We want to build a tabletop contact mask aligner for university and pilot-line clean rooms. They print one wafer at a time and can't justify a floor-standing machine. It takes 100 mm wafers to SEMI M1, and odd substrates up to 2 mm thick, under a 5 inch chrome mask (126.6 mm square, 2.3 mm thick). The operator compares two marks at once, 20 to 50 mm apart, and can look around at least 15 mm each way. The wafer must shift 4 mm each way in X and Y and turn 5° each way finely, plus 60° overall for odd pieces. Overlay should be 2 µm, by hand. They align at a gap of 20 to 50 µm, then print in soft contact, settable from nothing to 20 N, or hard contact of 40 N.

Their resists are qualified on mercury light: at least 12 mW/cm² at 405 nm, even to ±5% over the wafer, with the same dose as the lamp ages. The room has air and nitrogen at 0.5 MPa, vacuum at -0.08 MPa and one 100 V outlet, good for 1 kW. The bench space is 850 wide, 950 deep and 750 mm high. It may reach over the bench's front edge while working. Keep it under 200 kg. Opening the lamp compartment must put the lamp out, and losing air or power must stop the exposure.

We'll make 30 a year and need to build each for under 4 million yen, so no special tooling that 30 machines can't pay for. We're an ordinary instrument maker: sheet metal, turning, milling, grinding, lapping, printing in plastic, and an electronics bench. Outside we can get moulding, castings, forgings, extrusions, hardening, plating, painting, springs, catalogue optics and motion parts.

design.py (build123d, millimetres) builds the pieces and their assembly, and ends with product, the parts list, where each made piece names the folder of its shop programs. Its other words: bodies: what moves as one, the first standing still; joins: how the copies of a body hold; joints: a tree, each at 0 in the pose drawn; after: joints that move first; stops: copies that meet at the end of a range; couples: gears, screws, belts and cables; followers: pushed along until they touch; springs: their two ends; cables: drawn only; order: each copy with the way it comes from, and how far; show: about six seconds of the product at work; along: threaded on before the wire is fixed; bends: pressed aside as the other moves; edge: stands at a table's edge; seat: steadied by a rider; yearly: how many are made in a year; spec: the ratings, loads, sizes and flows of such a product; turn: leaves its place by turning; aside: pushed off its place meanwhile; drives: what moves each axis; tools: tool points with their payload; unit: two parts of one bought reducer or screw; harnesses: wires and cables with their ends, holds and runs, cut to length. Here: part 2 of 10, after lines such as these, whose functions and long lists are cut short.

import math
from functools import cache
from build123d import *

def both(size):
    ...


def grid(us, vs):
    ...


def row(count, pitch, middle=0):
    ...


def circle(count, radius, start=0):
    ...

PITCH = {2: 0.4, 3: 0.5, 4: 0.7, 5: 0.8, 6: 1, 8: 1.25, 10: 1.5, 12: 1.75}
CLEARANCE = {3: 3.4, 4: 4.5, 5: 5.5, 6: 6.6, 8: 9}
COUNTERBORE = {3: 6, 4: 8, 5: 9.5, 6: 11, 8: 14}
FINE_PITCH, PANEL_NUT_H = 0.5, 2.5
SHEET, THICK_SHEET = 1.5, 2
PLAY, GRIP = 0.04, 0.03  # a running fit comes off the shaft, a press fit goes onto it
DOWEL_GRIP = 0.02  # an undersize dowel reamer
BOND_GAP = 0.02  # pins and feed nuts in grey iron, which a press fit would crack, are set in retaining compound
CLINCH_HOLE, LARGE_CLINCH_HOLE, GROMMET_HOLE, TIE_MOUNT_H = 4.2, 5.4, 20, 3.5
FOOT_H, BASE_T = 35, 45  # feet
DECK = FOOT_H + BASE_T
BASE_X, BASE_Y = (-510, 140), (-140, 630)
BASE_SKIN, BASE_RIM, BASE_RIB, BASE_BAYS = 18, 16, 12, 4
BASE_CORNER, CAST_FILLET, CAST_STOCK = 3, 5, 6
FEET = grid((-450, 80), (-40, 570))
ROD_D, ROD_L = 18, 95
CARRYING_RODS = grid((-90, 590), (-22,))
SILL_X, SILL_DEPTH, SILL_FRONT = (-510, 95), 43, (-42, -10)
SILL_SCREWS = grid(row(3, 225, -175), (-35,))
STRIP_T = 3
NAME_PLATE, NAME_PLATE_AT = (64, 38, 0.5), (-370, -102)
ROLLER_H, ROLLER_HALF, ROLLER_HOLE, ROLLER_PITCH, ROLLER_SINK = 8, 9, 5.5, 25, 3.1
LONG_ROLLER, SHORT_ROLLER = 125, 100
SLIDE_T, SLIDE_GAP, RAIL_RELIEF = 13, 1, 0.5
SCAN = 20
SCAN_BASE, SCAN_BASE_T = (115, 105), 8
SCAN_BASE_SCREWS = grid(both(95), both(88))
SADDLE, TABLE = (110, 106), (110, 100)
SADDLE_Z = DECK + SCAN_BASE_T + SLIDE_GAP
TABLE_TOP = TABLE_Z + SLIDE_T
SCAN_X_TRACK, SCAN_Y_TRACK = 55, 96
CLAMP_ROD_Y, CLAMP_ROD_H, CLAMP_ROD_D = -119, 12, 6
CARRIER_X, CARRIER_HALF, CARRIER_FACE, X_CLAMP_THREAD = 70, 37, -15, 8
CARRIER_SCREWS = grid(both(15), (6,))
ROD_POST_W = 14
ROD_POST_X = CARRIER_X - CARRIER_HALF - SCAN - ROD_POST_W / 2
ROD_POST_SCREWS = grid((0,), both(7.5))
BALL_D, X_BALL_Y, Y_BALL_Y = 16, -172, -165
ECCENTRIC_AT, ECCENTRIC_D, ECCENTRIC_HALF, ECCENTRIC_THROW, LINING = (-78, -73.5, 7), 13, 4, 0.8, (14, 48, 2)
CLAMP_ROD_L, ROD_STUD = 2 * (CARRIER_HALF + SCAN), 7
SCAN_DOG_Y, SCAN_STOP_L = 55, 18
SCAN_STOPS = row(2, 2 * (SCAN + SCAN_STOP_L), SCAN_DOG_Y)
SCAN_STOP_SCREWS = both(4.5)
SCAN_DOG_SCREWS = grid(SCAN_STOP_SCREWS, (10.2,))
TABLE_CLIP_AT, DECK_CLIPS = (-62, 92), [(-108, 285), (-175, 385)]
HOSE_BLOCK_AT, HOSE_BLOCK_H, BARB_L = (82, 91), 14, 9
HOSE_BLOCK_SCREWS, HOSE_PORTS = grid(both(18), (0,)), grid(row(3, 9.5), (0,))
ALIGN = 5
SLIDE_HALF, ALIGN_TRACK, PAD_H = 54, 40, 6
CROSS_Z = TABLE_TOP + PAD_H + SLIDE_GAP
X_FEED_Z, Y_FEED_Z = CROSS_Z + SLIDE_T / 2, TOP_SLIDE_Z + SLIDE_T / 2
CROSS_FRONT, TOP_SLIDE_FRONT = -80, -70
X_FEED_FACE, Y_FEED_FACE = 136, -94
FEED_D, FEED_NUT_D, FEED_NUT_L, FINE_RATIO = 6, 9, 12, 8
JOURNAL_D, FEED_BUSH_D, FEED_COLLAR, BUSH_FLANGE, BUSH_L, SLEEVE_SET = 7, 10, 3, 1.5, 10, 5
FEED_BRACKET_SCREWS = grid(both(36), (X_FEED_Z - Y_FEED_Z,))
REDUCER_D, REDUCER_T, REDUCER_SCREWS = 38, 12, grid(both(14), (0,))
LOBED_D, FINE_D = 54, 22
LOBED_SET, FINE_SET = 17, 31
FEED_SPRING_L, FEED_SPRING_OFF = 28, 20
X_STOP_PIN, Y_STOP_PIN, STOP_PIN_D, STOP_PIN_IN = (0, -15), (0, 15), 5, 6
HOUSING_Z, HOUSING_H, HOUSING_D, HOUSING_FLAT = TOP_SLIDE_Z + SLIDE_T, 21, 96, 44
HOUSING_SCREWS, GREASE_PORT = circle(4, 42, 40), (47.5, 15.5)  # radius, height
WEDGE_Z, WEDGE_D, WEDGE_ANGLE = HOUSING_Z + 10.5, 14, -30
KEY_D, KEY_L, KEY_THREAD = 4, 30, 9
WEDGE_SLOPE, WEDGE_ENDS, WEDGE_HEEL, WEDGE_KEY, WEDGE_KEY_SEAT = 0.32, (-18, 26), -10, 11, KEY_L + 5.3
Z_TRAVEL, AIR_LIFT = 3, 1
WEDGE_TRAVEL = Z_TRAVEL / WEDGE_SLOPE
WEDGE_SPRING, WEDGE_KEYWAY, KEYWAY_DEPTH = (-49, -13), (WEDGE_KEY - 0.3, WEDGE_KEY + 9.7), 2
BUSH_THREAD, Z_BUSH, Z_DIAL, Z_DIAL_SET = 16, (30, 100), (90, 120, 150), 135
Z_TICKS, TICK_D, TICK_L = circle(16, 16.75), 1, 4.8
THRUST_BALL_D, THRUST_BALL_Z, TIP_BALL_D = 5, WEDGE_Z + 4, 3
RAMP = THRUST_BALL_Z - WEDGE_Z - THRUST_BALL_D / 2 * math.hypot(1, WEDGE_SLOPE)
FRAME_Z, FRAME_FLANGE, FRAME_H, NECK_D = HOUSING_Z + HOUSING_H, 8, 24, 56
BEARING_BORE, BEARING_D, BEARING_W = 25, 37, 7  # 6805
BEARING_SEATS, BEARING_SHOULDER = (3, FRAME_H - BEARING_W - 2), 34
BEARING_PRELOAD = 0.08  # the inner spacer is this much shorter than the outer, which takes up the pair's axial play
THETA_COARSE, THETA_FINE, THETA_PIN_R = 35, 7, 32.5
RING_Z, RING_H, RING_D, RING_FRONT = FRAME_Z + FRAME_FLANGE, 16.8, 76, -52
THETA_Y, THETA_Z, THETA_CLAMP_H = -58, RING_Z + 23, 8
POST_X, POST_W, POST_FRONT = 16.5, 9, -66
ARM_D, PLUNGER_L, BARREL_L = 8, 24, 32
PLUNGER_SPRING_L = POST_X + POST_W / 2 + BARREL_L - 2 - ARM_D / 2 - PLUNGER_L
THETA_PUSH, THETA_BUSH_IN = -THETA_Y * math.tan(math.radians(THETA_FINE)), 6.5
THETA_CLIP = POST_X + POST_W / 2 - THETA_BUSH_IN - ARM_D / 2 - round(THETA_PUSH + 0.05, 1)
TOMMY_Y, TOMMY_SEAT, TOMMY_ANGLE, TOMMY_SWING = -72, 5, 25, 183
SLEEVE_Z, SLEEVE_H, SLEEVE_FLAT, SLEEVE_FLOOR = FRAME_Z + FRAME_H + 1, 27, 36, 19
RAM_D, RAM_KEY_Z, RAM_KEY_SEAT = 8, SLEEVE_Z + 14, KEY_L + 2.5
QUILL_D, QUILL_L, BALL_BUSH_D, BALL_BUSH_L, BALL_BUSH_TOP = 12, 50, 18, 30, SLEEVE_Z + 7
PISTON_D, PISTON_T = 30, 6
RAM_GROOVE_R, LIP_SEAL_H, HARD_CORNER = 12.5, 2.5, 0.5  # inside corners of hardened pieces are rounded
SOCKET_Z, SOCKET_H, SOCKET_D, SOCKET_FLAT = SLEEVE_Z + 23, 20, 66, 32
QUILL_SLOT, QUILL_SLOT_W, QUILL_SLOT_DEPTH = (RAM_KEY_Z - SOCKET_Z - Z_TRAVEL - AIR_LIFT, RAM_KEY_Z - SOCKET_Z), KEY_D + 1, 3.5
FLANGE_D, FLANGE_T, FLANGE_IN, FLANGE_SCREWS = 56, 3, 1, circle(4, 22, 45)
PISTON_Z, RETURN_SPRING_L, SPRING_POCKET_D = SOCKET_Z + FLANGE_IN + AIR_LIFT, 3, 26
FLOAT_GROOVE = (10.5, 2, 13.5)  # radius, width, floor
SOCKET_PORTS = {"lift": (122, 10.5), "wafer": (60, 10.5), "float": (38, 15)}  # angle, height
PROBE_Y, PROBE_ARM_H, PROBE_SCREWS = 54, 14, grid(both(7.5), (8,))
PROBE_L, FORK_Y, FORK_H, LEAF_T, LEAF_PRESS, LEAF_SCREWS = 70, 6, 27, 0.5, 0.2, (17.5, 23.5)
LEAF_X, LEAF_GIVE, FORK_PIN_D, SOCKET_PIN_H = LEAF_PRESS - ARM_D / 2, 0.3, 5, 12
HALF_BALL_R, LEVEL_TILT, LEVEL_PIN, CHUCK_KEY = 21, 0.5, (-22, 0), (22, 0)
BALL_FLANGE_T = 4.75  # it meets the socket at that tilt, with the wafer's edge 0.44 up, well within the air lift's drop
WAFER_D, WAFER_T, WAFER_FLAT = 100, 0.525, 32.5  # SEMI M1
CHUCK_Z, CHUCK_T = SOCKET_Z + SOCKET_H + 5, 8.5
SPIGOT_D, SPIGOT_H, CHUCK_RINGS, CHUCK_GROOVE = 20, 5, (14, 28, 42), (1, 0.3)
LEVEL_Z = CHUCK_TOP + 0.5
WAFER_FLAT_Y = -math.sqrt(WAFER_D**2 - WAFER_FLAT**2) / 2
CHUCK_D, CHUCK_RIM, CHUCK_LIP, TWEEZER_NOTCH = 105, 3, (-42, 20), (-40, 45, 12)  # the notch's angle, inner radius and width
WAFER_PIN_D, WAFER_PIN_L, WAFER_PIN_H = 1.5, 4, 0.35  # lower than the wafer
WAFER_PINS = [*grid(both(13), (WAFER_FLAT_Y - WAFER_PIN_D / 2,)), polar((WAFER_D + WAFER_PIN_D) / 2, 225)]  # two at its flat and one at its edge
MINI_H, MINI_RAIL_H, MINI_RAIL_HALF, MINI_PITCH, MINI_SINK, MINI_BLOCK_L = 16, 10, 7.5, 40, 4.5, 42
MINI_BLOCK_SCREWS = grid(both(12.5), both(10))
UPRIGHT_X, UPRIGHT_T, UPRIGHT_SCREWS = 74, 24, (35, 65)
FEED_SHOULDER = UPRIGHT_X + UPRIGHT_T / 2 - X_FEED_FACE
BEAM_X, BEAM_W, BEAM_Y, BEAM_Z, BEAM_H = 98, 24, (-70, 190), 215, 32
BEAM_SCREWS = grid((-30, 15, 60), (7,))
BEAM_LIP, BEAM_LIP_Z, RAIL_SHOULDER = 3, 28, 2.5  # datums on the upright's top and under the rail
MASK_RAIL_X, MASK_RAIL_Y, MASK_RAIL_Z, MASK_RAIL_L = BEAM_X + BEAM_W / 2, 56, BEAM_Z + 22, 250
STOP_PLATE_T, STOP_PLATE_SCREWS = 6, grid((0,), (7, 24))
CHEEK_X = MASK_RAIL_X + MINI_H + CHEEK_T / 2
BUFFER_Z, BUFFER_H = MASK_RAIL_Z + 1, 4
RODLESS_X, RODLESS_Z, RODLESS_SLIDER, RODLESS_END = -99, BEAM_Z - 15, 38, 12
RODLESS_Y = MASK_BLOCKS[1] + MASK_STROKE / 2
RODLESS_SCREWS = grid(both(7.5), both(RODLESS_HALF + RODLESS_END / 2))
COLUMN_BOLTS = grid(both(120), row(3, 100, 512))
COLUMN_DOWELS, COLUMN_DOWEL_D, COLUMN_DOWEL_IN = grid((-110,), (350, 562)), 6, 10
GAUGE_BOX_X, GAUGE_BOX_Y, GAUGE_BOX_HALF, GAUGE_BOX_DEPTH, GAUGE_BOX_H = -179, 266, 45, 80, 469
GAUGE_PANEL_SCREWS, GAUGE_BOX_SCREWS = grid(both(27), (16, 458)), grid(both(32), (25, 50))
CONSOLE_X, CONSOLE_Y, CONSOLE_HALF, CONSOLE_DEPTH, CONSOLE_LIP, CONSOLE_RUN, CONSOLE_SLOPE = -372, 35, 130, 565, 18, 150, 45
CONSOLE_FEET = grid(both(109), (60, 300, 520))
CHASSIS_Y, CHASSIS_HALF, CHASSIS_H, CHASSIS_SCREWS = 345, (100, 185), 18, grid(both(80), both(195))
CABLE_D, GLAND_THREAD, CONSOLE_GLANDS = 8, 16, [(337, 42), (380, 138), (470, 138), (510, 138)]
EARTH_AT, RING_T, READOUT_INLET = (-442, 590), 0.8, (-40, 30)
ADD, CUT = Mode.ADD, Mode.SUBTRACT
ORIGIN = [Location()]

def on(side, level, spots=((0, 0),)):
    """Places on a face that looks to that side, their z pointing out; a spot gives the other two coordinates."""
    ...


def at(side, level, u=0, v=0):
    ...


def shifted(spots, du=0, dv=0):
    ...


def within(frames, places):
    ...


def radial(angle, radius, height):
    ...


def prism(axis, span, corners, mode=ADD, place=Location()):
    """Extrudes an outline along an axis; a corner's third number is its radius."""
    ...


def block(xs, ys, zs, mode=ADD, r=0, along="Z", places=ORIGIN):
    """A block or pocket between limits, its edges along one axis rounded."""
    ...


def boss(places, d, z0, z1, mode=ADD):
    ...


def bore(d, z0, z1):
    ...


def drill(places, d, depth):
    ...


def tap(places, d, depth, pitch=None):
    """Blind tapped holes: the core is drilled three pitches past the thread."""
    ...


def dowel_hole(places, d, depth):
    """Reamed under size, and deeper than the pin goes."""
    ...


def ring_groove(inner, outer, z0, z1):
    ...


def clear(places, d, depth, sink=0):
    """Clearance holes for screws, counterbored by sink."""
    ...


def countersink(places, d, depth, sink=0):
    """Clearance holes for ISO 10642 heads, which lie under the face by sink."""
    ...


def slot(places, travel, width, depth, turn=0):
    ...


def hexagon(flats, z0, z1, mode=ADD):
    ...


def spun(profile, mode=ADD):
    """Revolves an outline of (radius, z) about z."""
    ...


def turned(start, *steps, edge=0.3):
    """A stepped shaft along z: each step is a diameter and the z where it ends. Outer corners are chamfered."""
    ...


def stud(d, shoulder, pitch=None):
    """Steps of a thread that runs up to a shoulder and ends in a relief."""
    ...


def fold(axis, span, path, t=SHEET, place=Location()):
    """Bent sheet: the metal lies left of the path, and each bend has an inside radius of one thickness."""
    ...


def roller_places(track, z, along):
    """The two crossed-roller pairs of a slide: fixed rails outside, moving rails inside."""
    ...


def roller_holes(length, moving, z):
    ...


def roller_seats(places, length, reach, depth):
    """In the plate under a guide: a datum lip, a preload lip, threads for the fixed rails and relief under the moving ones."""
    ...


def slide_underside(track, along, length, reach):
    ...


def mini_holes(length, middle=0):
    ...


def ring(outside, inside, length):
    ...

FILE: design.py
def make_tie_mount():
    """The bundle lies along y, over the bridge that the tie passes under."""
    with BuildPart() as part:
        block(both(6), both(6), (0, 1), r=1)
        block(both(2), both(3.5), (0, TIE_MOUNT_H))
        block(both(2), both(1.8), (1, TIE_MOUNT_H - 1), CUT)
    return part.part


def make_gland():
    with BuildPart() as part:
        turned(-8, (GLAND_THREAD, 0), (17, 20), edge=1)
        hexagon(19, 0, 4)
        hexagon(19, 8, 16)
        bore(CABLE_D, -8, 20)
        bore(10, -8, 8)
    return part.part


@cache
def grommet(hole, lip):
    with BuildPart() as part:
        turned(-SHEET - 2, (lip, -SHEET), (hole, 0), (hole + 3, 2))
        bore(hole - 4, -SHEET - 2, 2)
    return part.part


@cache
def fixed_roller_rail(length):
    """With its roller cage."""
    with BuildPart() as part:
        block((-ROLLER_HALF, -0.7), both(length / 2), (0, ROLLER_H))
        prism("Y", both(length / 2 - 10), shifted(circle(4, 2.1), 0, ROLLER_H / 2))
        clear(roller_holes(length, False, ROLLER_H), 3, ROLLER_H, ROLLER_SINK)
    return part.part


@cache
def moving_roller_rail(length):
    with BuildPart() as part:
        block((0.7, ROLLER_HALF), both(length / 2), (0, ROLLER_H))
        prism("Y", both(length / 2), shifted(circle(4, 2.14), 0, ROLLER_H / 2), CUT)
        drill(roller_holes(length, True, ROLLER_H), 4, ROLLER_H)
    return part.part


@cache
def mini_rail(length):
    with BuildPart() as part:
        block(both(MINI_RAIL_HALF), both(length / 2), (0, MINI_RAIL_H))
        block(both(1), both(length / 2), (6, 8), CUT, places=on("+Z", 0, grid(both(MINI_RAIL_HALF), (0,))))
        clear(on("+Z", MINI_RAIL_H, grid((0,), mini_holes(length))), 3, MINI_RAIL_H, MINI_SINK)
    return part.part


@cache
def mini_block():
    with BuildPart() as part:
        block(both(16), both(MINI_BLOCK_L / 2), (4, MINI_H), r=1, along="Y")
        block(both(7.53), both(MINI_BLOCK_L / 2), (0, MINI_RAIL_H + 0.5), CUT)
        block(both(0.97), both(MINI_BLOCK_L / 2), (6.03, 7.97), places=on("+Z", 0, grid(both(7.5), (0,))))
        drill(on("+Z", MINI_H, MINI_BLOCK_SCREWS), 3, 5)
    return part.part


# Base


def base_casting(stock=0):
    """Ribbed iron plate; z = 0 is its machined deck."""
    with BuildPart() as bay:
        pitch_x, pitch_y = [(b - a - 2 * BASE_RIM + BASE_RIB) / BASE_BAYS for a, b in (BASE_X, BASE_Y)]
        block(both((pitch_x - BASE_RIB) / 2), both((pitch_y - BASE_RIB) / 2), (-BASE_T - stock, -BASE_SKIN), r=12)
        fillet(bay.edges().group_by(Axis.Z)[-1], CAST_FILLET)
    with BuildPart() as part:
        block(*[(a - stock, b + stock) for a, b in (BASE_X, BASE_Y, (-BASE_T, 0))], r=BASE_CORNER + stock)
        with Locations(grid(row(BASE_BAYS, pitch_x, sum(BASE_X) / 2), row(BASE_BAYS, pitch_y, sum(BASE_Y) / 2))):
            add(bay.part, mode=CUT)
        boss(on("+Z", 0, FEET), 36, -BASE_T - stock, -BASE_SKIN)
        boss(on("+X", BASE_X[1], CARRYING_RODS) + on("-X", BASE_X[0], CARRYING_RODS), 30, -36, -BASE_RIM / 2)
    return part.part


def base_threads():
    """Places, size and depth. The holes for the carrying rods, on both sides, are the lifting points."""
    cases = shifted(CONSOLE_FEET + shifted(CHASSIS_SCREWS, 0, CHASSIS_Y), CONSOLE_X, CONSOLE_Y) + shifted(GAUGE_BOX_SCREWS, GAUGE_BOX_X, GAUGE_BOX_Y)
    return [
        (on("-Z", -BASE_T, FEET), 12, 26),
        (on("+X", BASE_X[1], CARRYING_RODS), 12, 24),
        (on("-X", BASE_X[0], CARRYING_RODS), 12, 24),
        (on("-Y", BASE_Y[0], SILL_SCREWS), 5, BASE_RIM + 2),
        (on("+Z", 0, COLUMN_BOLTS), 8, BASE_SKIN + 3),
        (on("+Z", 0, SCAN_BASE_SCREWS), 5, 11),
        (on("+Z", 0, [*cases, EARTH_AT]), 4, 10),
        (on("+Z", 0, shifted(ROD_POST_SCREWS, ROD_POST_X, CLAMP_ROD_Y) + DECK_CLIPS), 3, 8),
    ]


def make_base():
    with BuildPart() as part:
        add(base_casting())
        for places, d, depth in base_threads():
            tap(places, d, depth)
        drill(on("+Z", 0, COLUMN_DOWELS), COLUMN_DOWEL_D + BOND_GAP, COLUMN_DOWEL_IN + 1)
    return part.part


def make_foot():
    with BuildPart() as part:
        spun([(0, 0), (30, 0), (30, 14), (14, 24), (6, 24), (6, FOOT_H + 20), (0, FOOT_H + 20)])
        hexagon(19, 24, FOOT_H)
    return part.part


def make_carrying_rod():
    with BuildPart() as part:
        turned(-22, *stud(12, 0), (ROD_D, ROD_L - ROD_D / 2), edge=0.8)
        boss(ORIGIN, ROD_D, ROD_L - ROD_D, ROD_L)
        fillet(part.edges().sort_by(Axis.Z)[-1], 4)
    return part.part


def make_sill():
    """Hand rest along the base's front; y = 0 is the base's face."""
    with BuildPart() as part:
        fold("X", SILL_X, [(-0.5, -1), (-SILL_DEPTH, SILL_FRONT[1]), (-SILL_DEPTH, SILL_FRONT[0])], THICK_SHEET)
        clear(on("-Y", -SILL_DEPTH, SILL_SCREWS), 5, THICK_SHEET)
    return part.part


def make_sill_strip():
    with BuildPart() as part:
        block(SILL_X, (-STRIP_T, 0), SILL_FRONT, r=2, along="Y")
        clear(on("-Y", -STRIP_T, SILL_SCREWS), 5, STRIP_T)
    return part.part


def make_sill_spacer():
    with BuildPart() as part:
        turned(0, (14, SILL_DEPTH - THICK_SHEET))
        bore(CLEARANCE[5], 0, SILL_DEPTH)
    return part.part


def make_name_plate():
    with BuildPart() as part:
        width, depth, thickness = NAME_PLATE
        block(both(width / 2), both(depth / 2), (0, thickness), r=2)
    return part.part


# Scan stage: moves mask and wafer together under the microscope


def make_scan_base():
    with BuildPart() as part:
        block(both(SCAN_BASE[0]), both(SCAN_BASE[1]), (0, SCAN_BASE_T), r=2)
        roller_seats(roller_places(SCAN_X_TRACK, SCAN_BASE_T, "X"), LONG_ROLLER, LONG_ROLLER / 2 + SCAN + 5, SCAN_BASE_T)
        countersink(on("+Z", SCAN_BASE_T, SCAN_BASE_SCREWS), 5, SCAN_BASE_T)
    return part.part


def make_scan_saddle():
    with BuildPart() as part:
        reach, (x, y, height) = LONG_ROLLER / 2 + SCAN + 5, ECCENTRIC_AT
        block(both(SADDLE[0]), both(SADDLE[1]), (0, SLIDE_T), r=2)
        slide_underside(SCAN_X_TRACK, "X", LONG_ROLLER, reach)
        roller_seats(roller_places(SCAN_Y_TRACK, SLIDE_T, "Y"), LONG_ROLLER, reach, 7)
        keyways = on("+Z", 0, grid(row(LONG_ROLLER // ROLLER_PITCH, ROLLER_PITCH), (0,)))
        block(both(2.5), (SCAN_X_TRACK + ROLLER_HALF, SADDLE[1]), (0, 5), CUT, places=keyways)  # for the key of the preload screws
        block((x - 11, x + 11), row(2, 2 * ECCENTRIC_HALF + 0.2, y), (0, SLIDE_T), CUT, r=2.5)
        drill(on("-Y", -SADDLE[1], [(x, height)]), 6, SADDLE[1] + y)
        tap(on("-Y", -SADDLE[1], shifted(CARRIER_SCREWS, CARRIER_X, DECK + CLAMP_ROD_H - SADDLE_Z)), 3, 8)
        tap(on("-X", -SADDLE[0], [(y + dy, SLIDE_T / 2) for y in SCAN_STOPS for dy in SCAN_STOP_SCREWS]), 3, 5)
    return part.part


def make_scan_table():
    with BuildPart() as part:
        top = SLIDE_T + PAD_H
        block(both(TABLE[0]), both(TABLE[1]), (0, SLIDE_T), r=2)
        block(both(SLIDE_HALF), both(SLIDE_HALF), (SLIDE_T, top))
        slide_underside(SCAN_Y_TRACK, "Y", LONG_ROLLER, LONG_ROLLER / 2 + SCAN + 5)
        roller_seats(roller_places(ALIGN_TRACK, top, "X"), SHORT_ROLLER, SLIDE_HALF + 5, 7)
        dowel_hole(on("+Z", top, [X_STOP_PIN]), STOP_PIN_D, STOP_PIN_IN)
        block(both(LINING[0] / 2 + 0.2), both(LINING[1] / 2 + 0.2), (0, LINING[2]), CUT, r=4.5, places=[Pos(*ECCENTRIC_AT[:2])])
        clear(on("-Z", 0, grid(both(UPRIGHT_X), UPRIGHT_SCREWS)), 6, SLIDE_T, 7)
        tap(on("+Z", SLIDE_T, shifted(HOSE_BLOCK_SCREWS, *HOSE_BLOCK_AT) + [TABLE_CLIP_AT]), 3, 6)
        tap(on("-X", -TABLE[0], shifted(SCAN_DOG_SCREWS, SCAN_DOG_Y)), 3, 6)
    return part.part


def make_scan_stop():
    """On the saddle's left side; x = 0 is its seat and z = 0 the saddle's underside."""
    with BuildPart() as part:
        prism("Y", both(SCAN_STOP_L / 2), [(0, 1), (0, SLIDE_T), (-1, SLIDE_T), (-1, 24), (-12, 24), (-12, 1)])
        clear(on("-X", -12, grid(SCAN_STOP_SCREWS, (SLIDE_T / 2,))), 3, 12)
    return part.part


def make_scan_dog():
    with BuildPart() as part:
        block((-12, 0), both(SCAN_STOP_L / 2), (0, SLIDE_T))
        clear(on("-X", -12, SCAN_DOG_SCREWS), 3, 12)
    return part.part


def make_rod_post():
    with BuildPart() as part:
        block(both(ROD_POST_W / 2), both(12), (0, CLAMP_ROD_H + 6), r=2)
        drill(on("+X", ROD_POST_W / 2, [(0, CLAMP_ROD_H)]), 5, ROD_POST_W)
        clear(on("+Z", CLAMP_ROD_H + 6, ROD_POST_SCREWS), 3, CLAMP_ROD_H + 6, 4)
    return part.part


def make_clamp_rod():
    with BuildPart() as part:
        turned(-12, *stud(5, 0), (CLAMP_ROD_D, CLAMP_ROD_L), (3.8, CLAMP_ROD_L + 1.6), (5, CLAMP_ROD_L + ROD_STUD), edge=0.2)
    return part.part


def make_rod_cap():
    """This cap and the rod's post end the scan across."""
    with BuildPart() as part:
        turned(0, (9, 13))
        tap(on("-Z", 0), 5, ROD_STUD + 1.5)
    return part.part


def make_clamp_carrier():
    """Rides along the clamp rod, which lies on the x axis."""
    with BuildPart() as part:
        back = -SADDLE[1] - CLAMP_ROD_Y
        block(both(CARRIER_HALF), (CARRIER_FACE, back), (-8, 10))
        block(both(6), (-20, back - 5), both(12), CUT, places=on("+Z", 0, [(x, 0) for x, _ in CARRIER_SCREWS]))
        drill(on("+X", CARRIER_HALF), CLAMP_ROD_D + 0.1, 2 * CARRIER_HALF)
        drill(on("+X", CARRIER_HALF) + on("-X", -CARRIER_HALF), CLEARANCE[6], CARRIER_HALF - 15)
        drill(on("-Y", CARRIER_FACE), X_CLAMP_THREAD, -CARRIER_FACE - 2)
        drill(on("-Y", CARRIER_FACE), X_CLAMP_THREAD - PITCH[X_CLAMP_THREAD], 0.5 - CARRIER_FACE)
        clear(on("-Y", back - 5, CARRIER_SCREWS), 3, 5)
    return part.part


def make_x_clamp_spindle():
    """Its tip, at z = 0, presses the clamp rod."""
    with BuildPart() as part:
        ball = CLAMP_ROD_Y - CLAMP_ROD_D / 2 - X_BALL_Y
        turned(0, (5, 2), *stud(X_CLAMP_THREAD, 17), (9, 24), (7, ball - 7), (5, ball + 17))
    return part.part


def make_y_clamp_spindle():
    """z = 0 is the middle of the eccentric."""
    with BuildPart() as part:
        ball = ECCENTRIC_AT[1] - Y_BALL_Y
        turned(-ECCENTRIC_HALF, (5 + GRIP, ECCENTRIC_HALF), (6 - PLAY, ECCENTRIC_AT[1] + SADDLE[1] + 0.2), (8, ball - 7), (5, ball + 17))
    return part.part


def make_eccentric():
    """At its dead centre it presses into the lining under the scan table."""
    with BuildPart() as part:
        boss([Pos(0, ECCENTRIC_THROW)], ECCENTRIC_D, *both(ECCENTRIC_HALF))
        chamfer(part.edges().filter_by(GeomType.CIRCLE), 0.5)
        bore(5, *both(ECCENTRIC_HALF))
    return part.part


def make_brake_lining():
    with BuildPart() as part:
        block(both(LINING[0] / 2), both(LINING[1] / 2), (0, LINING[2]), r=4.5)
    return part.part


def make_ball_knob():
    with BuildPart() as part:
        Sphere(BALL_D / 2)
        Box(BALL_D, BALL_D, 14, mode=Mode.INTERSECT)
        bore(5.3, -7, 7)
    return part.part


def make_knob_nut():
    """Locks the ball knob on its spindle."""
    with BuildPart() as part:
        turned(0, (8, 14), (13, 20), (7, 27), edge=0.6)
        tap(on("-Z", 0), 5, 12)
    return part.part


def make_hose_block():
    with BuildPart() as part:
        block(both(23), both(7), (0, HOSE_BLOCK_H), r=2)
        clear(on("+Z", HOSE_BLOCK_H, HOSE_BLOCK_SCREWS), 3, HOSE_BLOCK_H, 3)
        above, rear = on("+Z", HOSE_BLOCK_H, HOSE_PORTS), on("+Y", 7, shifted(HOSE_PORTS, 0, 5))
        drill(above + rear, 5, 4.2)
        drill(above, 5 - PITCH[5], 12.4)
        drill(rear, 5 - PITCH[5], 10)
    return part.part


# Alignment slides: move the wafer against the mask


def feed_bores(side, face, spring, spring_depth):
    """Seat of the feed nut, room for the screw, and the pocket of the backlash spring."""
    drill(on(side, face, [(0, SLIDE_T / 2)]), FEED_NUT_D, FEED_NUT_L + 1)
    drill(on(side, face, [(0, SLIDE_T / 2)]), CLEARANCE[FEED_D], FEED_NUT_L + 2 * ALIGN + 1)
    drill(on(side, face, [(spring, SLIDE_T / 2)]), 7.5, spring_depth)


def make_cross_slide():
    with BuildPart() as part:
        gap = UPRIGHT_X - UPRIGHT_T / 2 - SLIDE_HALF
        block(both(SLIDE_HALF), (CROSS_FRONT, SLIDE_HALF), (0, SLIDE_T))
        slide_underside(ALIGN_TRACK, "X", SHORT_ROLLER, SLIDE_HALF + 5)
        roller_seats(roller_places(ALIGN_TRACK, SLIDE_T, "Y"), SHORT_ROLLER, SLIDE_HALF + 5, 6)
        slot(on("-Z", 0, [X_STOP_PIN]), 2 * ALIGN - 1, STOP_PIN_D + 1, 4)
        drill(on("+Z", SLIDE_T, [Y_STOP_PIN]), STOP_PIN_D + BOND_GAP, STOP_PIN_IN + 1)
        feed_bores("+X", SLIDE_HALF, FEED_SPRING_OFF, FEED_SPRING_L - gap)
        tap(on("-Y", CROSS_FRONT, [(x, SLIDE_T / 2) for x, _ in FEED_BRACKET_SCREWS]), 4, 9)
    return part.part


def make_top_slide():
    with BuildPart() as part:
        half, front, corner = SLIDE_HALF, TOP_SLIDE_FRONT, 8
        prism("Z", (0, SLIDE_T), [(-half, half), (-half, front + corner), (corner - half, front), (half - corner, front), (half, front + corner), (half, half)])
        slide_underside(ALIGN_TRACK, "Y", SHORT_ROLLER, SLIDE_HALF + 5)
        slot(on("-Z", 0, [Y_STOP_PIN]), 2 * ALIGN - 1, STOP_PIN_D + 1, 4, 90)
        feed_bores("-Y", front, -FEED_SPRING_OFF, FEED_SPRING_L - (front - CROSS_FRONT))
        drill(on("+Z", SLIDE_T, HOUSING_SCREWS), 4, SLIDE_T)
    return part.part


def feed_seat(place, length):
    """Seat of a feed screw's bush, room for its collar, and threads for its reducer."""
    drill([place], FEED_BUSH_D, length)
    drill([place], FEED_BUSH_D + 3, FEED_COLLAR + BUSH_FLANGE)
    tap(within([place], on("+Z", 0, REDUCER_SCREWS)), 3, 7)


def flanged_bush(outside, inside):
    """z = 0 is the flange's face, which takes the thrust."""
    with BuildPart() as part:
        turned(-BUSH_L, (outside + GRIP, -BUSH_FLANGE), (outside + 2.5, 0))
        bore(inside, -BUSH_L, 0)
    return part.part


def make_feed_bush():
    return flanged_bush(FEED_BUSH_D, JOURNAL_D)


def make_feed_spring():
    return ring(7, 5.4, FEED_SPRING_L)


def make_feed_bracket():
    """Carries the front knob; the origin is on the screw's axis in the outer face."""
    with BuildPart() as part:
        thick, half, corner = CROSS_FRONT - Y_FEED_FACE, SLIDE_HALF, 8
        prism("Z", (-25, 9), [(-half, thick), (-half, corner), (corner - half, 0), (half, 0), (half, thick)])
        block((22, half), (-3, 0), (-25, 5))
        feed_seat(at("-Y", 0), thick)
        clear(on("-Y", -3, FEED_BRACKET_SCREWS), 4, thick + 3, 8)
    return part.part


def make_feed_housing():
    """Carries the right knob, out beyond the upright."""
    with BuildPart() as part:
        turned(FEED_SHOULDER - 22, *stud(16, FEED_SHOULDER, 1), (24, -7), (REDUCER_D, 0))
        feed_seat(Location(), FEED_COLLAR + BUSH_L + 3)
        bore(JOURNAL_D + 1, FEED_SHOULDER - 22, 0)
    return part.part


def feed_screw(reach):
    with BuildPart() as part:
        turned(-reach - FEED_NUT_L - ALIGN, *stud(FEED_D, ALIGN + 3 - reach), (JOURNAL_D - PLAY, -FEED_COLLAR), (11, -0.05), (5 - PLAY / 2, 8))
        block(both(3), (2, 3), (SLEEVE_SET - 2, 8), CUT)
    return part.part


def make_x_feed_screw():
    return feed_screw(X_FEED_FACE - SLIDE_HALF)


def make_y_feed_screw():
    return feed_screw(TOP_SLIDE_FRONT - Y_FEED_FACE)


def make_feed_nut():
    with BuildPart() as part:
        turned(-FEED_NUT_L, (FEED_NUT_D - BOND_GAP, 0))
        bore(FEED_D, -FEED_NUT_L, 0)
    return part.part


def make_reducer_case():
    with BuildPart() as part:
        turned(0, (REDUCER_D, REDUCER_T))
        bore(8.05, 0, 2)
        bore(12.05, 2, REDUCER_T)
        drill(on("+Y", REDUCER_D / 2, [(0, SLEEVE_SET)]), 4, REDUCER_D / 2)
        clear(on("+Z", REDUCER_T, REDUCER_SCREWS), 3, REDUCER_T, 5)
    return part.part


def make_reducer_sleeve():
    with BuildPart() as part:
        turned(0, (8, 2.05), (12, 26))
        bore(5, 0, 8.5)
        drill(on("+Y", 6, [(0, SLEEVE_SET)]), 3, 6)
        bore(6.05, 9.97, 13.03)
        bore(4.05, 13, 26)
    return part.part


def make_reducer_shaft():
    with BuildPart() as part:
        turned(10, (6, 13), (4, 37))
    return part.part


def make_lobed_knob():
    with BuildPart() as part:
        turned(REDUCER_T + 1, (LOBED_D, 26), edge=1.5)
        drill(on("+Z", 26, circle(10, LOBED_D / 2 + 3.5)), 12, 14)
        bore(38, 24, 26)
        bore(12, REDUCER_T, 26)
        drill(on("+Y", LOBED_D / 2, [(0, LOBED_SET)]), 4, LOBED_D / 2)
        drill(on("+Y", LOBED_D / 2, [(0, LOBED_SET)]), CLEARANCE[4], 11)
    return part.part


def make_fine_knob():
    with BuildPart() as part:
        turned(27, (13, 36), (FINE_D, 43), edge=0.8)
        bore(4, 27, 38)
        drill(on("+Y", 7, [(0, FINE_SET)]), 3, 7)
    return part.part


# Lift column: wedge, theta bearing, air lift and levelling ball


def key_hole(place, depth):
    tap([place], 5, KEY_THREAD + 1.5)
    drill([place], KEY_D, depth)


def make_key_screw():
    """Its plain end runs in a keyway."""
    with BuildPart() as part:
        turned(-KEY_L, (KEY_D - PLAY, -KEY_THREAD), *stud(5, 0), (7, 3))
        block(both(0.5), both(4), (2, 3), CUT)
    return part.part


def make_wedge_housing():
    """The wedge runs along x. The spigot centres the bearing frame and clamps its outer rings."""
    with BuildPart() as part:
        axis, grease = WEDGE_Z - HOUSING_Z, radial(-90 - WEDGE_ANGLE, *GREASE_PORT)
        turned(0, (HOUSING_D, HOUSING_H), (BEARING_D - 0.06, HOUSING_H + BEARING_SEATS[0]))
        block(both(HOUSING_FLAT), both(HOUSING_D), (0, 2 * HOUSING_H), Mode.INTERSECT)
        ends = on("+X", HOUSING_FLAT, [(0, axis)]) + on("-X", -HOUSING_FLAT, [(0, axis)])
        drill(ends[:1], WEDGE_D, 2 * HOUSING_FLAT)
        tap(ends, BUSH_THREAD, 9.5, 1)
        bore(QUILL_D + 5, axis, HOUSING_H)
        bore(BEARING_SHOULDER, HOUSING_H - 2.5, 2 * HOUSING_H)
        key_hole(at("-Y", -WEDGE_KEY_SEAT, WEDGE_KEY, axis), WEDGE_KEY_SEAT)
        drill(on("-Y", -HOUSING_D / 2, [(WEDGE_KEY, axis)]), COUNTERBORE[4], HOUSING_D / 2 - WEDGE_KEY_SEAT)
        boss([grease], 10, 0, 2, CUT)
        drill([grease], 5, 8)
        drill([grease], 5 - PITCH[5], GREASE_PORT[0])
        clear(within([Rot(0, 0, -WEDGE_ANGLE)], on("+Z", HOUSING_H, HOUSING_SCREWS)), 4, HOUSING_H)
    return part.part


def make_wedge():
    """A round plunger along z with a ramp toward -x, on which the thrust ball rides."""
    with BuildPart() as part:
        start, end = WEDGE_ENDS
        turned(start, (WEDGE_D - PLAY, end))
        prism("Y", both(WEDGE_D), [(-RAMP - WEDGE_HEEL * WEDGE_SLOPE, WEDGE_HEEL, 3), (-RAMP - end * WEDGE_SLOPE, end), (-WEDGE_D, end), (-WEDGE_D, WEDGE_HEEL)], CUT)
        bore(8.5, start, WEDGE_SPRING[1])
        fillet(part.edges(Select.LAST).filter_by(GeomType.CIRCLE).sort_by(Axis.Z)[-1], HARD_CORNER)
        slot(on("-Y", -WEDGE_D / 2, [(0, sum(WEDGE_KEYWAY) / 2)]), WEDGE_KEYWAY[1] - WEDGE_KEYWAY[0], KEY_D, KEYWAY_DEPTH, 90)
    return part.part


def make_wedge_spring():
    return ring(8, 6.4, WEDGE_SPRING[1] - WEDGE_SPRING[0])


def make_spring_plug():
    with BuildPart() as part:
        turned(-8, *stud(BUSH_THREAD, 0, 1), (19, 8))
        bore(9, -8, -WEDGE_SPRING[0] - HOUSING_FLAT)
        block(both(1), both(10), (6.5, 8), CUT)
    return part.part


def make_z_bush():
    """z counts from the column's axis, as on the screw and dial."""
    with BuildPart() as part:
        start, end = Z_BUSH
        turned(start, (WEDGE_D - 1, HOUSING_FLAT - 8), *stud(BUSH_THREAD, HOUSING_FLAT, 1), (19, 50), (14, 66), (19, end))
        bore(6, start, start + 15)
        bore(CLEARANCE[6], start + 15, end)
    return part.part


def make_z_screw():
    """A ball in its head pushes the wedge."""
    with BuildPart() as part:
        tip = WEDGE_ENDS[1]
        turned(tip + 1, (9, Z_BUSH[0]), (5.2, Z_BUSH[0] + 1.5), (6, 60), (5 - PLAY, Z_DIAL[2]), (5, Z_DIAL[2] + 5))
        bore(TIP_BALL_D - DOWEL_GRIP, tip, tip + TIP_BALL_D)
    return part.part


def make_z_dial():
    """One tick is 0.01 of lift."""
    with BuildPart() as part:
        start, step, end = Z_DIAL
        turned(start, (33, step), (24, end), edge=1)
        bore(19.4, start, Z_BUSH[1] + WEDGE_TRAVEL)
        bore(5, start, end)
        drill(on("-X", -12, [(0, Z_DIAL_SET)]), 4, 12)
        drill(on("-Z", start, Z_TICKS), TICK_D, TICK_L)
    return part.part


def make_z_cap():
    with BuildPart() as part:
        turned(0, (25, 11), edge=1)
        tap(on("-Z", 0), 5, 6.5)
    return part.part


def make_bearing_frame():
    with BuildPart() as part:
        turned(0, (HOUSING_D, FRAME_FLANGE), (NECK_D - PLAY, FRAME_H), edge=0.5)
        bore(BEARING_SHOULDER, 0, FRAME_H)
        bore(BEARING_D - 0.02, 0, BEARING_SEATS[1] + BEARING_W)  # N7
        clear(on("+Z", FRAME_FLANGE, HOUSING_SCREWS), 4, FRAME_FLANGE, 4)
        drill(on("+Z", FRAME_FLANGE, [(0, THETA_PIN_R)]), 3 + BOND_GAP, FRAME_FLANGE)
    return part.part


def bearing_spacer(outside, inside, short=0):
    with BuildPart() as part:
        start, end = BEARING_SEATS[0] + BEARING_W + short, BEARING_SEATS[1]
        turned(start, (outside, end))
        bore(inside, start, end)
    return part.part


def make_bearing_spacer():
    return bearing_spacer(28.5, BEARING_BORE + 0.1, BEARING_PRELOAD)


def make_outer_spacer():
    return bearing_spacer(BEARING_D - 0.15, BEARING_SHOULDER)


def make_theta_ring():
    """Turns on the frame's neck for coarse theta, and carries the fine screw."""
    with BuildPart() as part:
        boss(ORIGIN, RING_D, 0, RING_H)
        block(both(POST_X + POST_W / 2), (RING_FRONT, 0), (0, RING_H))
        fillet(part.edges().filter_by(Axis.Z).filter_by_position(Axis.Y, RING_FRONT + 1, -1), 4.5)
        bore(NECK_D, 0, RING_H)
        with BuildSketch():
            SlotArc(Edge.make_circle(THETA_PIN_R, start_angle=91 - THETA_COARSE, end_angle=89 + THETA_COARSE), 4.2)
        extrude(amount=4, mode=CUT)
        drill(on("-Y", RING_FRONT, [(0, THETA_CLAMP_H)]), 6, -RING_FRONT)
        clear(on("-Y", RING_FRONT, [(0, THETA_CLAMP_H)]), 6, 8)
        tap(on("-Y", RING_FRONT, grid(both(POST_X), (THETA_CLAMP_H,))), 4, 8)
    return part.part

def make_theta_post():
    with BuildPart() as part:
        height = THETA_Z - RING_Z
        block(both(POST_W / 2), (POST_FRONT, RING_FRONT), (0, height + 6))
        drill(on("+X", POST_W / 2, [(THETA_Y, height)]), 8, POST_W)
        drill(on("-Y", POST_FRONT, [(0, height)]), 3, THETA_Y - POST_FRONT)
        clear(on("-Y", POST_FRONT, [(0, THETA_CLAMP_H)]), 4, RING_FRONT - POST_FRONT)
    return part.part


def make_theta_clamp():
    """Its tip, at z = 0, presses the frame's neck."""
    with BuildPart() as part:
        tommy = -TOMMY_Y - NECK_D / 2
        turned(0, (4, 2), *stud(6, tommy - 12), (10, tommy + 5))
        drill(on("+X", 5, [(0, tommy)]), TOMMY_SEAT, 10)
    return part.part


def make_tommy_bar():
    with BuildPart() as part:
        turned(-5, (TOMMY_SEAT + GRIP, 5), (5.5, 36))
    return part.part


def make_theta_bush():
    with BuildPart() as part:
        turned(-THETA_BUSH_IN, (8 - PLAY / 2, 0), (10, 3), (15, 9))
        bore(5, -THETA_BUSH_IN, 9)
    return part.part


def make_theta_screw():
    """Its shoulder and a clip at its tip meet the bush at the ends of the fine range."""
    with BuildPart() as part:
        turned(0, (4, THETA_CLIP + 1), *stud(5, 33.2, FINE_PITCH), (6, 42), (12, 53), edge=0.25)
        ring_groove(1.6, 3, THETA_CLIP - 0.65, THETA_CLIP)  # DIN 6799 3.2
    return part.part


def make_plunger_barrel():
    with BuildPart() as part:
        turned(-POST_W, (8 - PLAY / 2, 0), (10, BARREL_L))
        bore(5, -POST_W, BARREL_L - 6)
        bore(4.8, -POST_W, BARREL_L - 2)
        bore(1.5, 0, BARREL_L)  # vent
    return part.part


def make_plunger_spring():
    return ring(4.6, 3.4, PLUNGER_SPRING_L)


def make_theta_plunger():
    with BuildPart() as part:
        turned(0, (5 - PLAY, PLUNGER_L), edge=1)
    return part.part


def arm(d, thread):
    with BuildPart() as part:
        turned(-7, *stud(thread, 0), (d, 28))
        block(both(0.5), both(d), (27, 28), CUT)
    return part.part


def make_arm_pin():
    return arm(ARM_D, 6)


def make_socket_pin():
    """The finger grip for coarse theta."""
    return arm(6, 4)


def make_theta_sleeve():
    """Turns in the two bearings and carries the quill's ball bush; z = 0 is the underside of its head."""
    with BuildPart() as part:
        foot, shoulder = [FRAME_Z + z - SLEEVE_Z for z in (BEARING_SEATS[0], BEARING_SEATS[1] + BEARING_W)]
        turned(foot - 5, *stud(24, foot + 0.5, 0.75), (BEARING_BORE + 0.01, shoulder), (28.5, 0), (RING_D, SLEEVE_H))  # k5
        block(both(RING_D), both(SLEEVE_FLAT), (foot - 5, SLEEVE_H), Mode.INTERSECT)
        bore(QUILL_D + 2, foot - 5, SLEEVE_H)
        bore(BALL_BUSH_D + BOND_GAP, foot - 5, BALL_BUSH_TOP - SLEEVE_Z)
        bore(SOCKET_D + 2, SLEEVE_FLOOR, SLEEVE_H)
        tap(on("-Y", -SLEEVE_FLAT, [(0, THETA_Z - SLEEVE_Z)]), 6, 8.5)
        key_hole(at("-Y", -RAM_KEY_SEAT, 0, RAM_KEY_Z - SLEEVE_Z), RAM_KEY_SEAT)
        drill(on("-Y", -SLEEVE_FLAT, [(0, RAM_KEY_Z - SLEEVE_Z)]), 7.5, SLEEVE_FLAT - RAM_KEY_SEAT)
        tap(on("+Y", SLEEVE_FLAT, PROBE_SCREWS), 3, 8)
    return part.part


def make_theta_nut():
    with BuildPart() as part:
        turned(-5, (33, -1), (28.5, 0))
        bore(24, -5, 0)
        drill(on("-Z", -5, circle(2, 14.4)), 2, 2.5)  # for a pin spanner
    return part.part


def make_ram():
    """Pushes up through the quill, and its head is the piston of the air lift; z = 0 is the centre of the thrust ball."""
    with BuildPart() as part:
        head = PISTON_Z - THRUST_BALL_Z
        turned(-1, (RAM_D - PLAY, head - 1.5), (RAM_D - 0.6, head), (PISTON_D - PLAY, head + PISTON_T))
        ring_groove(RAM_GROOVE_R, PISTON_D, *row(2, LIP_SEAL_H + 0.5, head + PISTON_T / 2))  # piston lip seal 30 x 25 x 2.5
        fillet([edge for edge in part.edges().filter_by(GeomType.CIRCLE) if math.isclose(edge.radius, RAM_GROOVE_R)], HARD_CORNER)
        bore(THRUST_BALL_D - DOWEL_GRIP, -1, THRUST_BALL_D / 2)
        bore(PISTON_D - 4, head + PISTON_T - 0.3, head + PISTON_T)  # lets the air in over the whole head
        slot(on("-Y", -RAM_D / 2, [(0, RAM_KEY_Z - THRUST_BALL_Z - Z_TRAVEL / 2)]), Z_TRAVEL, KEY_D, KEYWAY_DEPTH, 90)
    return part.part


def make_piston_seal():
    """Its lips look up, toward the air, and drag little, so that the contact force repeats."""
    with BuildPart() as part:
        inner, outer, (heel, tip) = RAM_GROOVE_R, PISTON_D / 2, both(LIP_SEAL_H / 2)
        spun([(inner + 0.2, heel), (outer - 0.3, heel), (outer + 0.2, tip), (outer - 0.4, tip), ((inner + outer) / 2, 0), (inner + 0.4, tip), (inner - 0.2, tip)])
    return part.part


def make_quill():
    """The socket's only guide, for dial and air lift alike: its stem rolls in the preloaded ball bush.

    Its flange seats the return spring and meets the piston at the end of the air lift. The ram's key passes through the slot.
    """
    with BuildPart() as part:
        floor, relief = FLANGE_IN + AIR_LIFT - RETURN_SPRING_L, QUILL_D - 0.4
        turned(-QUILL_L, (QUILL_D, -FLANGE_T - 2), (relief, -FLANGE_T), (FLANGE_D - PLAY, FLANGE_IN))
        bore(RAM_D, -QUILL_L, 0)
        bore(SPRING_POCKET_D, floor, FLANGE_IN)
        corners = ((SPRING_POCKET_D / 2, floor), (relief / 2, -FLANGE_T))
        fillet([edge for edge in part.edges().filter_by(GeomType.CIRCLE) if (round(edge.radius, 1), round(edge.arc_center.Z, 1)) in corners], HARD_CORNER)
        slot(on("-Y", -QUILL_D / 2, [(0, sum(QUILL_SLOT) / 2)]), QUILL_SLOT[1] - QUILL_SLOT[0], QUILL_SLOT_W, QUILL_SLOT_DEPTH, 90)
        drill(on("-Z", -FLANGE_T, [(11, 0)]), 1.5, FLANGE_T)  # vent
        countersink(on("-Z", -FLANGE_T, FLANGE_SCREWS), 3, FLANGE_T + FLANGE_IN)
    return part.part


def make_ball_bush():
    """A hardened sleeve with a captive cage of 1 mm balls, which the quill squeezes by 0.003."""
    return ring(BALL_BUSH_D, QUILL_D, BALL_BUSH_L)


def make_ball_socket():
    """Air cylinder below, lapped seat above. The middle hole serves the wafer, the ring groove floats or locks the ball."""
    with BuildPart() as part:
        ceiling, (groove, width, floor) = PISTON_Z + PISTON_T - SOCKET_Z, FLOAT_GROOVE
        ports = {name: radial(angle, SOCKET_FLAT, height) for name, (angle, height) in SOCKET_PORTS.items()}
        probe_arm, grip = radial(90, SOCKET_FLAT, PROBE_ARM_H), radial(-90, SOCKET_FLAT, SOCKET_PIN_H)
        turned(0, (SOCKET_D, SOCKET_H), edge=0.5)
        bore(FLANGE_D, 0, FLANGE_IN)
        spun([(0, 0), (PISTON_D / 2 + 0.6, 0), (PISTON_D / 2, FLANGE_IN + 1), (PISTON_D / 2, ceiling), (0, ceiling)], CUT)
        with Locations((0, 0, LEVEL_Z - SOCKET_Z)):
            Sphere(HALF_BALL_R, mode=CUT)
        ring_groove(groove - width / 2, groove + width / 2, floor, SOCKET_H)
        bore(8, ceiling + 1.1, SOCKET_H)
        boss([*ports.values(), probe_arm, grip], 8.5, 0, 2, CUT)
        tap(list(ports.values()), 5, 4.2)
        tap([probe_arm], 6, 8.5)
        tap([grip], 4, 8.5)
        drill([ports["wafer"]], 2.5, SOCKET_FLAT)
        drill([ports["lift"], ports["float"]], 2, SOCKET_FLAT - groove)
        drill(on("-Z", ceiling, [polar(12, SOCKET_PORTS["lift"][0])]), 2.5, 3)
        tap(on("-Z", FLANGE_IN, FLANGE_SCREWS), 3, 5)
        drill(on("+Z", SOCKET_H, [LEVEL_PIN]), 2, 5)
    return part.part


def make_half_ball():
    """The origin, the ball's centre, lies in the wafer's face, so that levelling doesn't shift the wafer."""
    with BuildPart() as part:
        seat = CHUCK_Z - LEVEL_Z
        Sphere(HALF_BALL_R)
        split(bisect_by=Plane.XY.offset(seat - 2), keep=Keep.BOTTOM)
        turned(seat - BALL_FLANGE_T, (56, seat), (SPIGOT_D - PLAY, seat + SPIGOT_H))
        ring_groove(8.8, SPIGOT_D, seat + 1.5, seat + 3.5)  # O-ring 17 x 1.5
        bore(3, -HALF_BALL_R, 0)
        drill(on("+Z", seat, [LEVEL_PIN]), 2.4, BALL_FLANGE_T)
        drill(on("+Z", seat, [CHUCK_KEY]), 2.1, BALL_FLANGE_T)
    return part.part


def make_chuck():
    """Wafer chuck 100: a lapped top with suction grooves. A lip at the front carries the wafer's pins, and a notch lets tweezers under its edge."""
    with BuildPart() as part:
        (width, depth), seat = CHUCK_GROOVE, SPIGOT_D / 2
        step, (angle, inner, across) = CHUCK_T - CHUCK_RIM, TWEEZER_NOTCH
        boss(ORIGIN, CHUCK_D, step, CHUCK_T)
        block(CHUCK_LIP, (-CHUCK_D, 0), (step, CHUCK_T), Mode.INTERSECT)
        boss(ORIGIN, WAFER_D, step, CHUCK_T)
        fillet([edge for edge in part.edges().filter_by(Axis.Z) if edge.center().Y < -1 and math.isclose(math.hypot(edge.center().X, edge.center().Y), WAFER_D / 2)], 2)
        boss(ORIGIN, CHUCK_D, 0, step)
        block((inner, CHUCK_D), both(across / 2), (step, CHUCK_T), CUT, r=3, places=[Rot(0, 0, angle)])
        drill(on("+Z", CHUCK_T, WAFER_PINS), WAFER_PIN_D + 0.05, WAFER_PIN_L)
        drill(on("-Z", 0, [CHUCK_KEY]), 2, 5)
        spun([(0, 0), (seat + 0.4, 0), (seat, 1), (seat, SPIGOT_H + 0.5), (0, SPIGOT_H + 0.5)], CUT)
        bore(2, 0, CHUCK_T)
        for radius in CHUCK_RINGS:
            ring_groove(radius - width / 2, radius + width / 2, CHUCK_T - depth, CHUCK_T)
        for turn in (0, 90):
            slot(on("+Z", CHUCK_T), 2 * CHUCK_RINGS[-1] + 1, width, depth, turn)
    return part.part


def make_wafer():
    with BuildPart() as part:
        boss(ORIGIN, WAFER_D, 0, WAFER_T)
        block(both(WAFER_D), (-WAFER_D, WAFER_FLAT_Y), (0, WAFER_T), CUT)
    return part.part


def make_probe_bracket():
    """Holds the probe. A pin and a leaf on its lug grip the socket's arm, so that theta reaches the chuck without play; a post backs the leaf up."""
    with BuildPart() as part:
        reach = PROBE_Y - SLEEVE_FLAT
        block(both(12), (0, reach + 9), (2, 14))
        block((LEAF_X, 12), (0, 2 * FORK_Y), (14, FORK_H))
        block((-12, -ARM_D / 2 - LEAF_GIVE), (reach + 2.5, reach + 9), (14, FORK_H + 16))
        drill(on("+Z", 14, [(0, reach)]), 8, 12)
        drill(on("+Y", reach + 9, [(0, 8)]), 3, 9)
        clear(on("+Y", reach + 9, PROBE_SCREWS), 3, reach + 9, 3)
        dowel_hole(on("+Z", FORK_H, [((ARM_D + FORK_PIN_D) / 2, FORK_Y)]), FORK_PIN_D, 8)
        tap(on("-X", LEAF_X, grid((FORK_Y,), LEAF_SCREWS)), 3, 4.5)
    return part.part


def make_arm_leaf():
    """It lies flat, with the bracket's height along y."""
    with BuildPart() as part:
        block(both(4), (LEAF_SCREWS[0] - 3.3, FORK_H + 17), (0, LEAF_T), r=1)
        clear(on("+Z", LEAF_T, grid((0,), LEAF_SCREWS)), 3, LEAF_T)
    return part.part


def make_probe_body():
    """z = 0 is the tip of its plunger."""
    with BuildPart() as part:
        turned(-PROBE_L, (8, -12))
        boss([at("+Y", 0, 0, 4 - PROBE_L)], 5, 0, 9)
        bore(3.05, -30, -12)
    return part.part


# Mask stage


def make_upright():
    """A C that leaves room for the theta screw and the Z dial."""
    with BuildPart() as part:
        arm, preload = BEAM_Z - TABLE_TOP, CROSS_Z + SLIDE_T + ROLLER_H / 2 - TABLE_TOP
        prism("X", both(UPRIGHT_T / 2), [(-15, 0), (75, 0), (75, arm + BEAM_LIP_Z), (BEAM_Y[0], arm + BEAM_LIP_Z), (BEAM_Y[0], arm - 2), (12, arm - 2, 6), (12, 72, 6), (-15, 58)])
        drill(on("+X", UPRIGHT_T / 2, [(0, X_FEED_Z - TABLE_TOP)]), 16, UPRIGHT_T)
        drill(on("+X", UPRIGHT_T / 2, shifted(BEAM_SCREWS, 0, arm)), 5, UPRIGHT_T)
        drill(on("+X", UPRIGHT_T / 2, grid(row(SHORT_ROLLER // ROLLER_PITCH, ROLLER_PITCH), (preload,))), 3, UPRIGHT_T)  # a key reaches the Y guide's preload screws
        tap(on("-Z", 0, grid((0,), UPRIGHT_SCREWS)), 6, 12)
    return part.part


def rail_beam(left):
    """Its lip lies on the upright and its shoulder carries the rail, so that the screws' play doesn't set the mask's height."""
    with BuildPart() as part:
        half, seat = BEAM_W / 2, MASK_RAIL_Z - MINI_RAIL_HALF - BEAM_Z
        block((-half - BEAM_LIP, half + RAIL_SHOULDER), BEAM_Y, (0, BEAM_H))
        block((-half - BEAM_LIP, -half), BEAM_Y, (0, BEAM_LIP_Z), CUT)
        block((half, half + RAIL_SHOULDER), BEAM_Y, (seat, BEAM_H), CUT)
        clear(on("+X", half + RAIL_SHOULDER, BEAM_SCREWS), 5, BEAM_W + RAIL_SHOULDER, 9 + RAIL_SHOULDER)
        tap(on("+X", BEAM_W / 2, grid(mini_holes(MASK_RAIL_L, MASK_RAIL_Y), (MASK_RAIL_Z - BEAM_Z,))), 3, 8)
        tap(on("-Y", BEAM_Y[0], STOP_PLATE_SCREWS), 4, 8)
        if left:
            mirror(about=Plane.YZ, mode=Mode.REPLACE)
            tap(on("-Z", 0, shifted(RODLESS_SCREWS, RODLESS_X + BEAM_X, RODLESS_Y)), 3, 7)
    return part.part


def make_right_beam():
    return rail_beam(False)


def make_left_beam():
    return rail_beam(True)


def stop_plate(left):
    with BuildPart() as part:
        tab = CHEEK_X - BEAM_X
        prism("Y", (-STOP_PLATE_T, 0), [(-12, 0), (16, 0), (16, 15, 2), (tab + 8, 15), (tab + 8, BEAM_H), (-12, BEAM_H)])
        countersink(on("-Y", -STOP_PLATE_T, STOP_PLATE_SCREWS), 4, STOP_PLATE_T)
        drill(on("-Y", -STOP_PLATE_T, [(tab, BUFFER_Z - BEAM_Z)]), 5, STOP_PLATE_T)
        if left:
            mirror(about=Plane.YZ, mode=Mode.REPLACE)
    return part.part


def make_right_stop_plate():
    return stop_plate(False)


def make_left_stop_plate():
    return stop_plate(True)
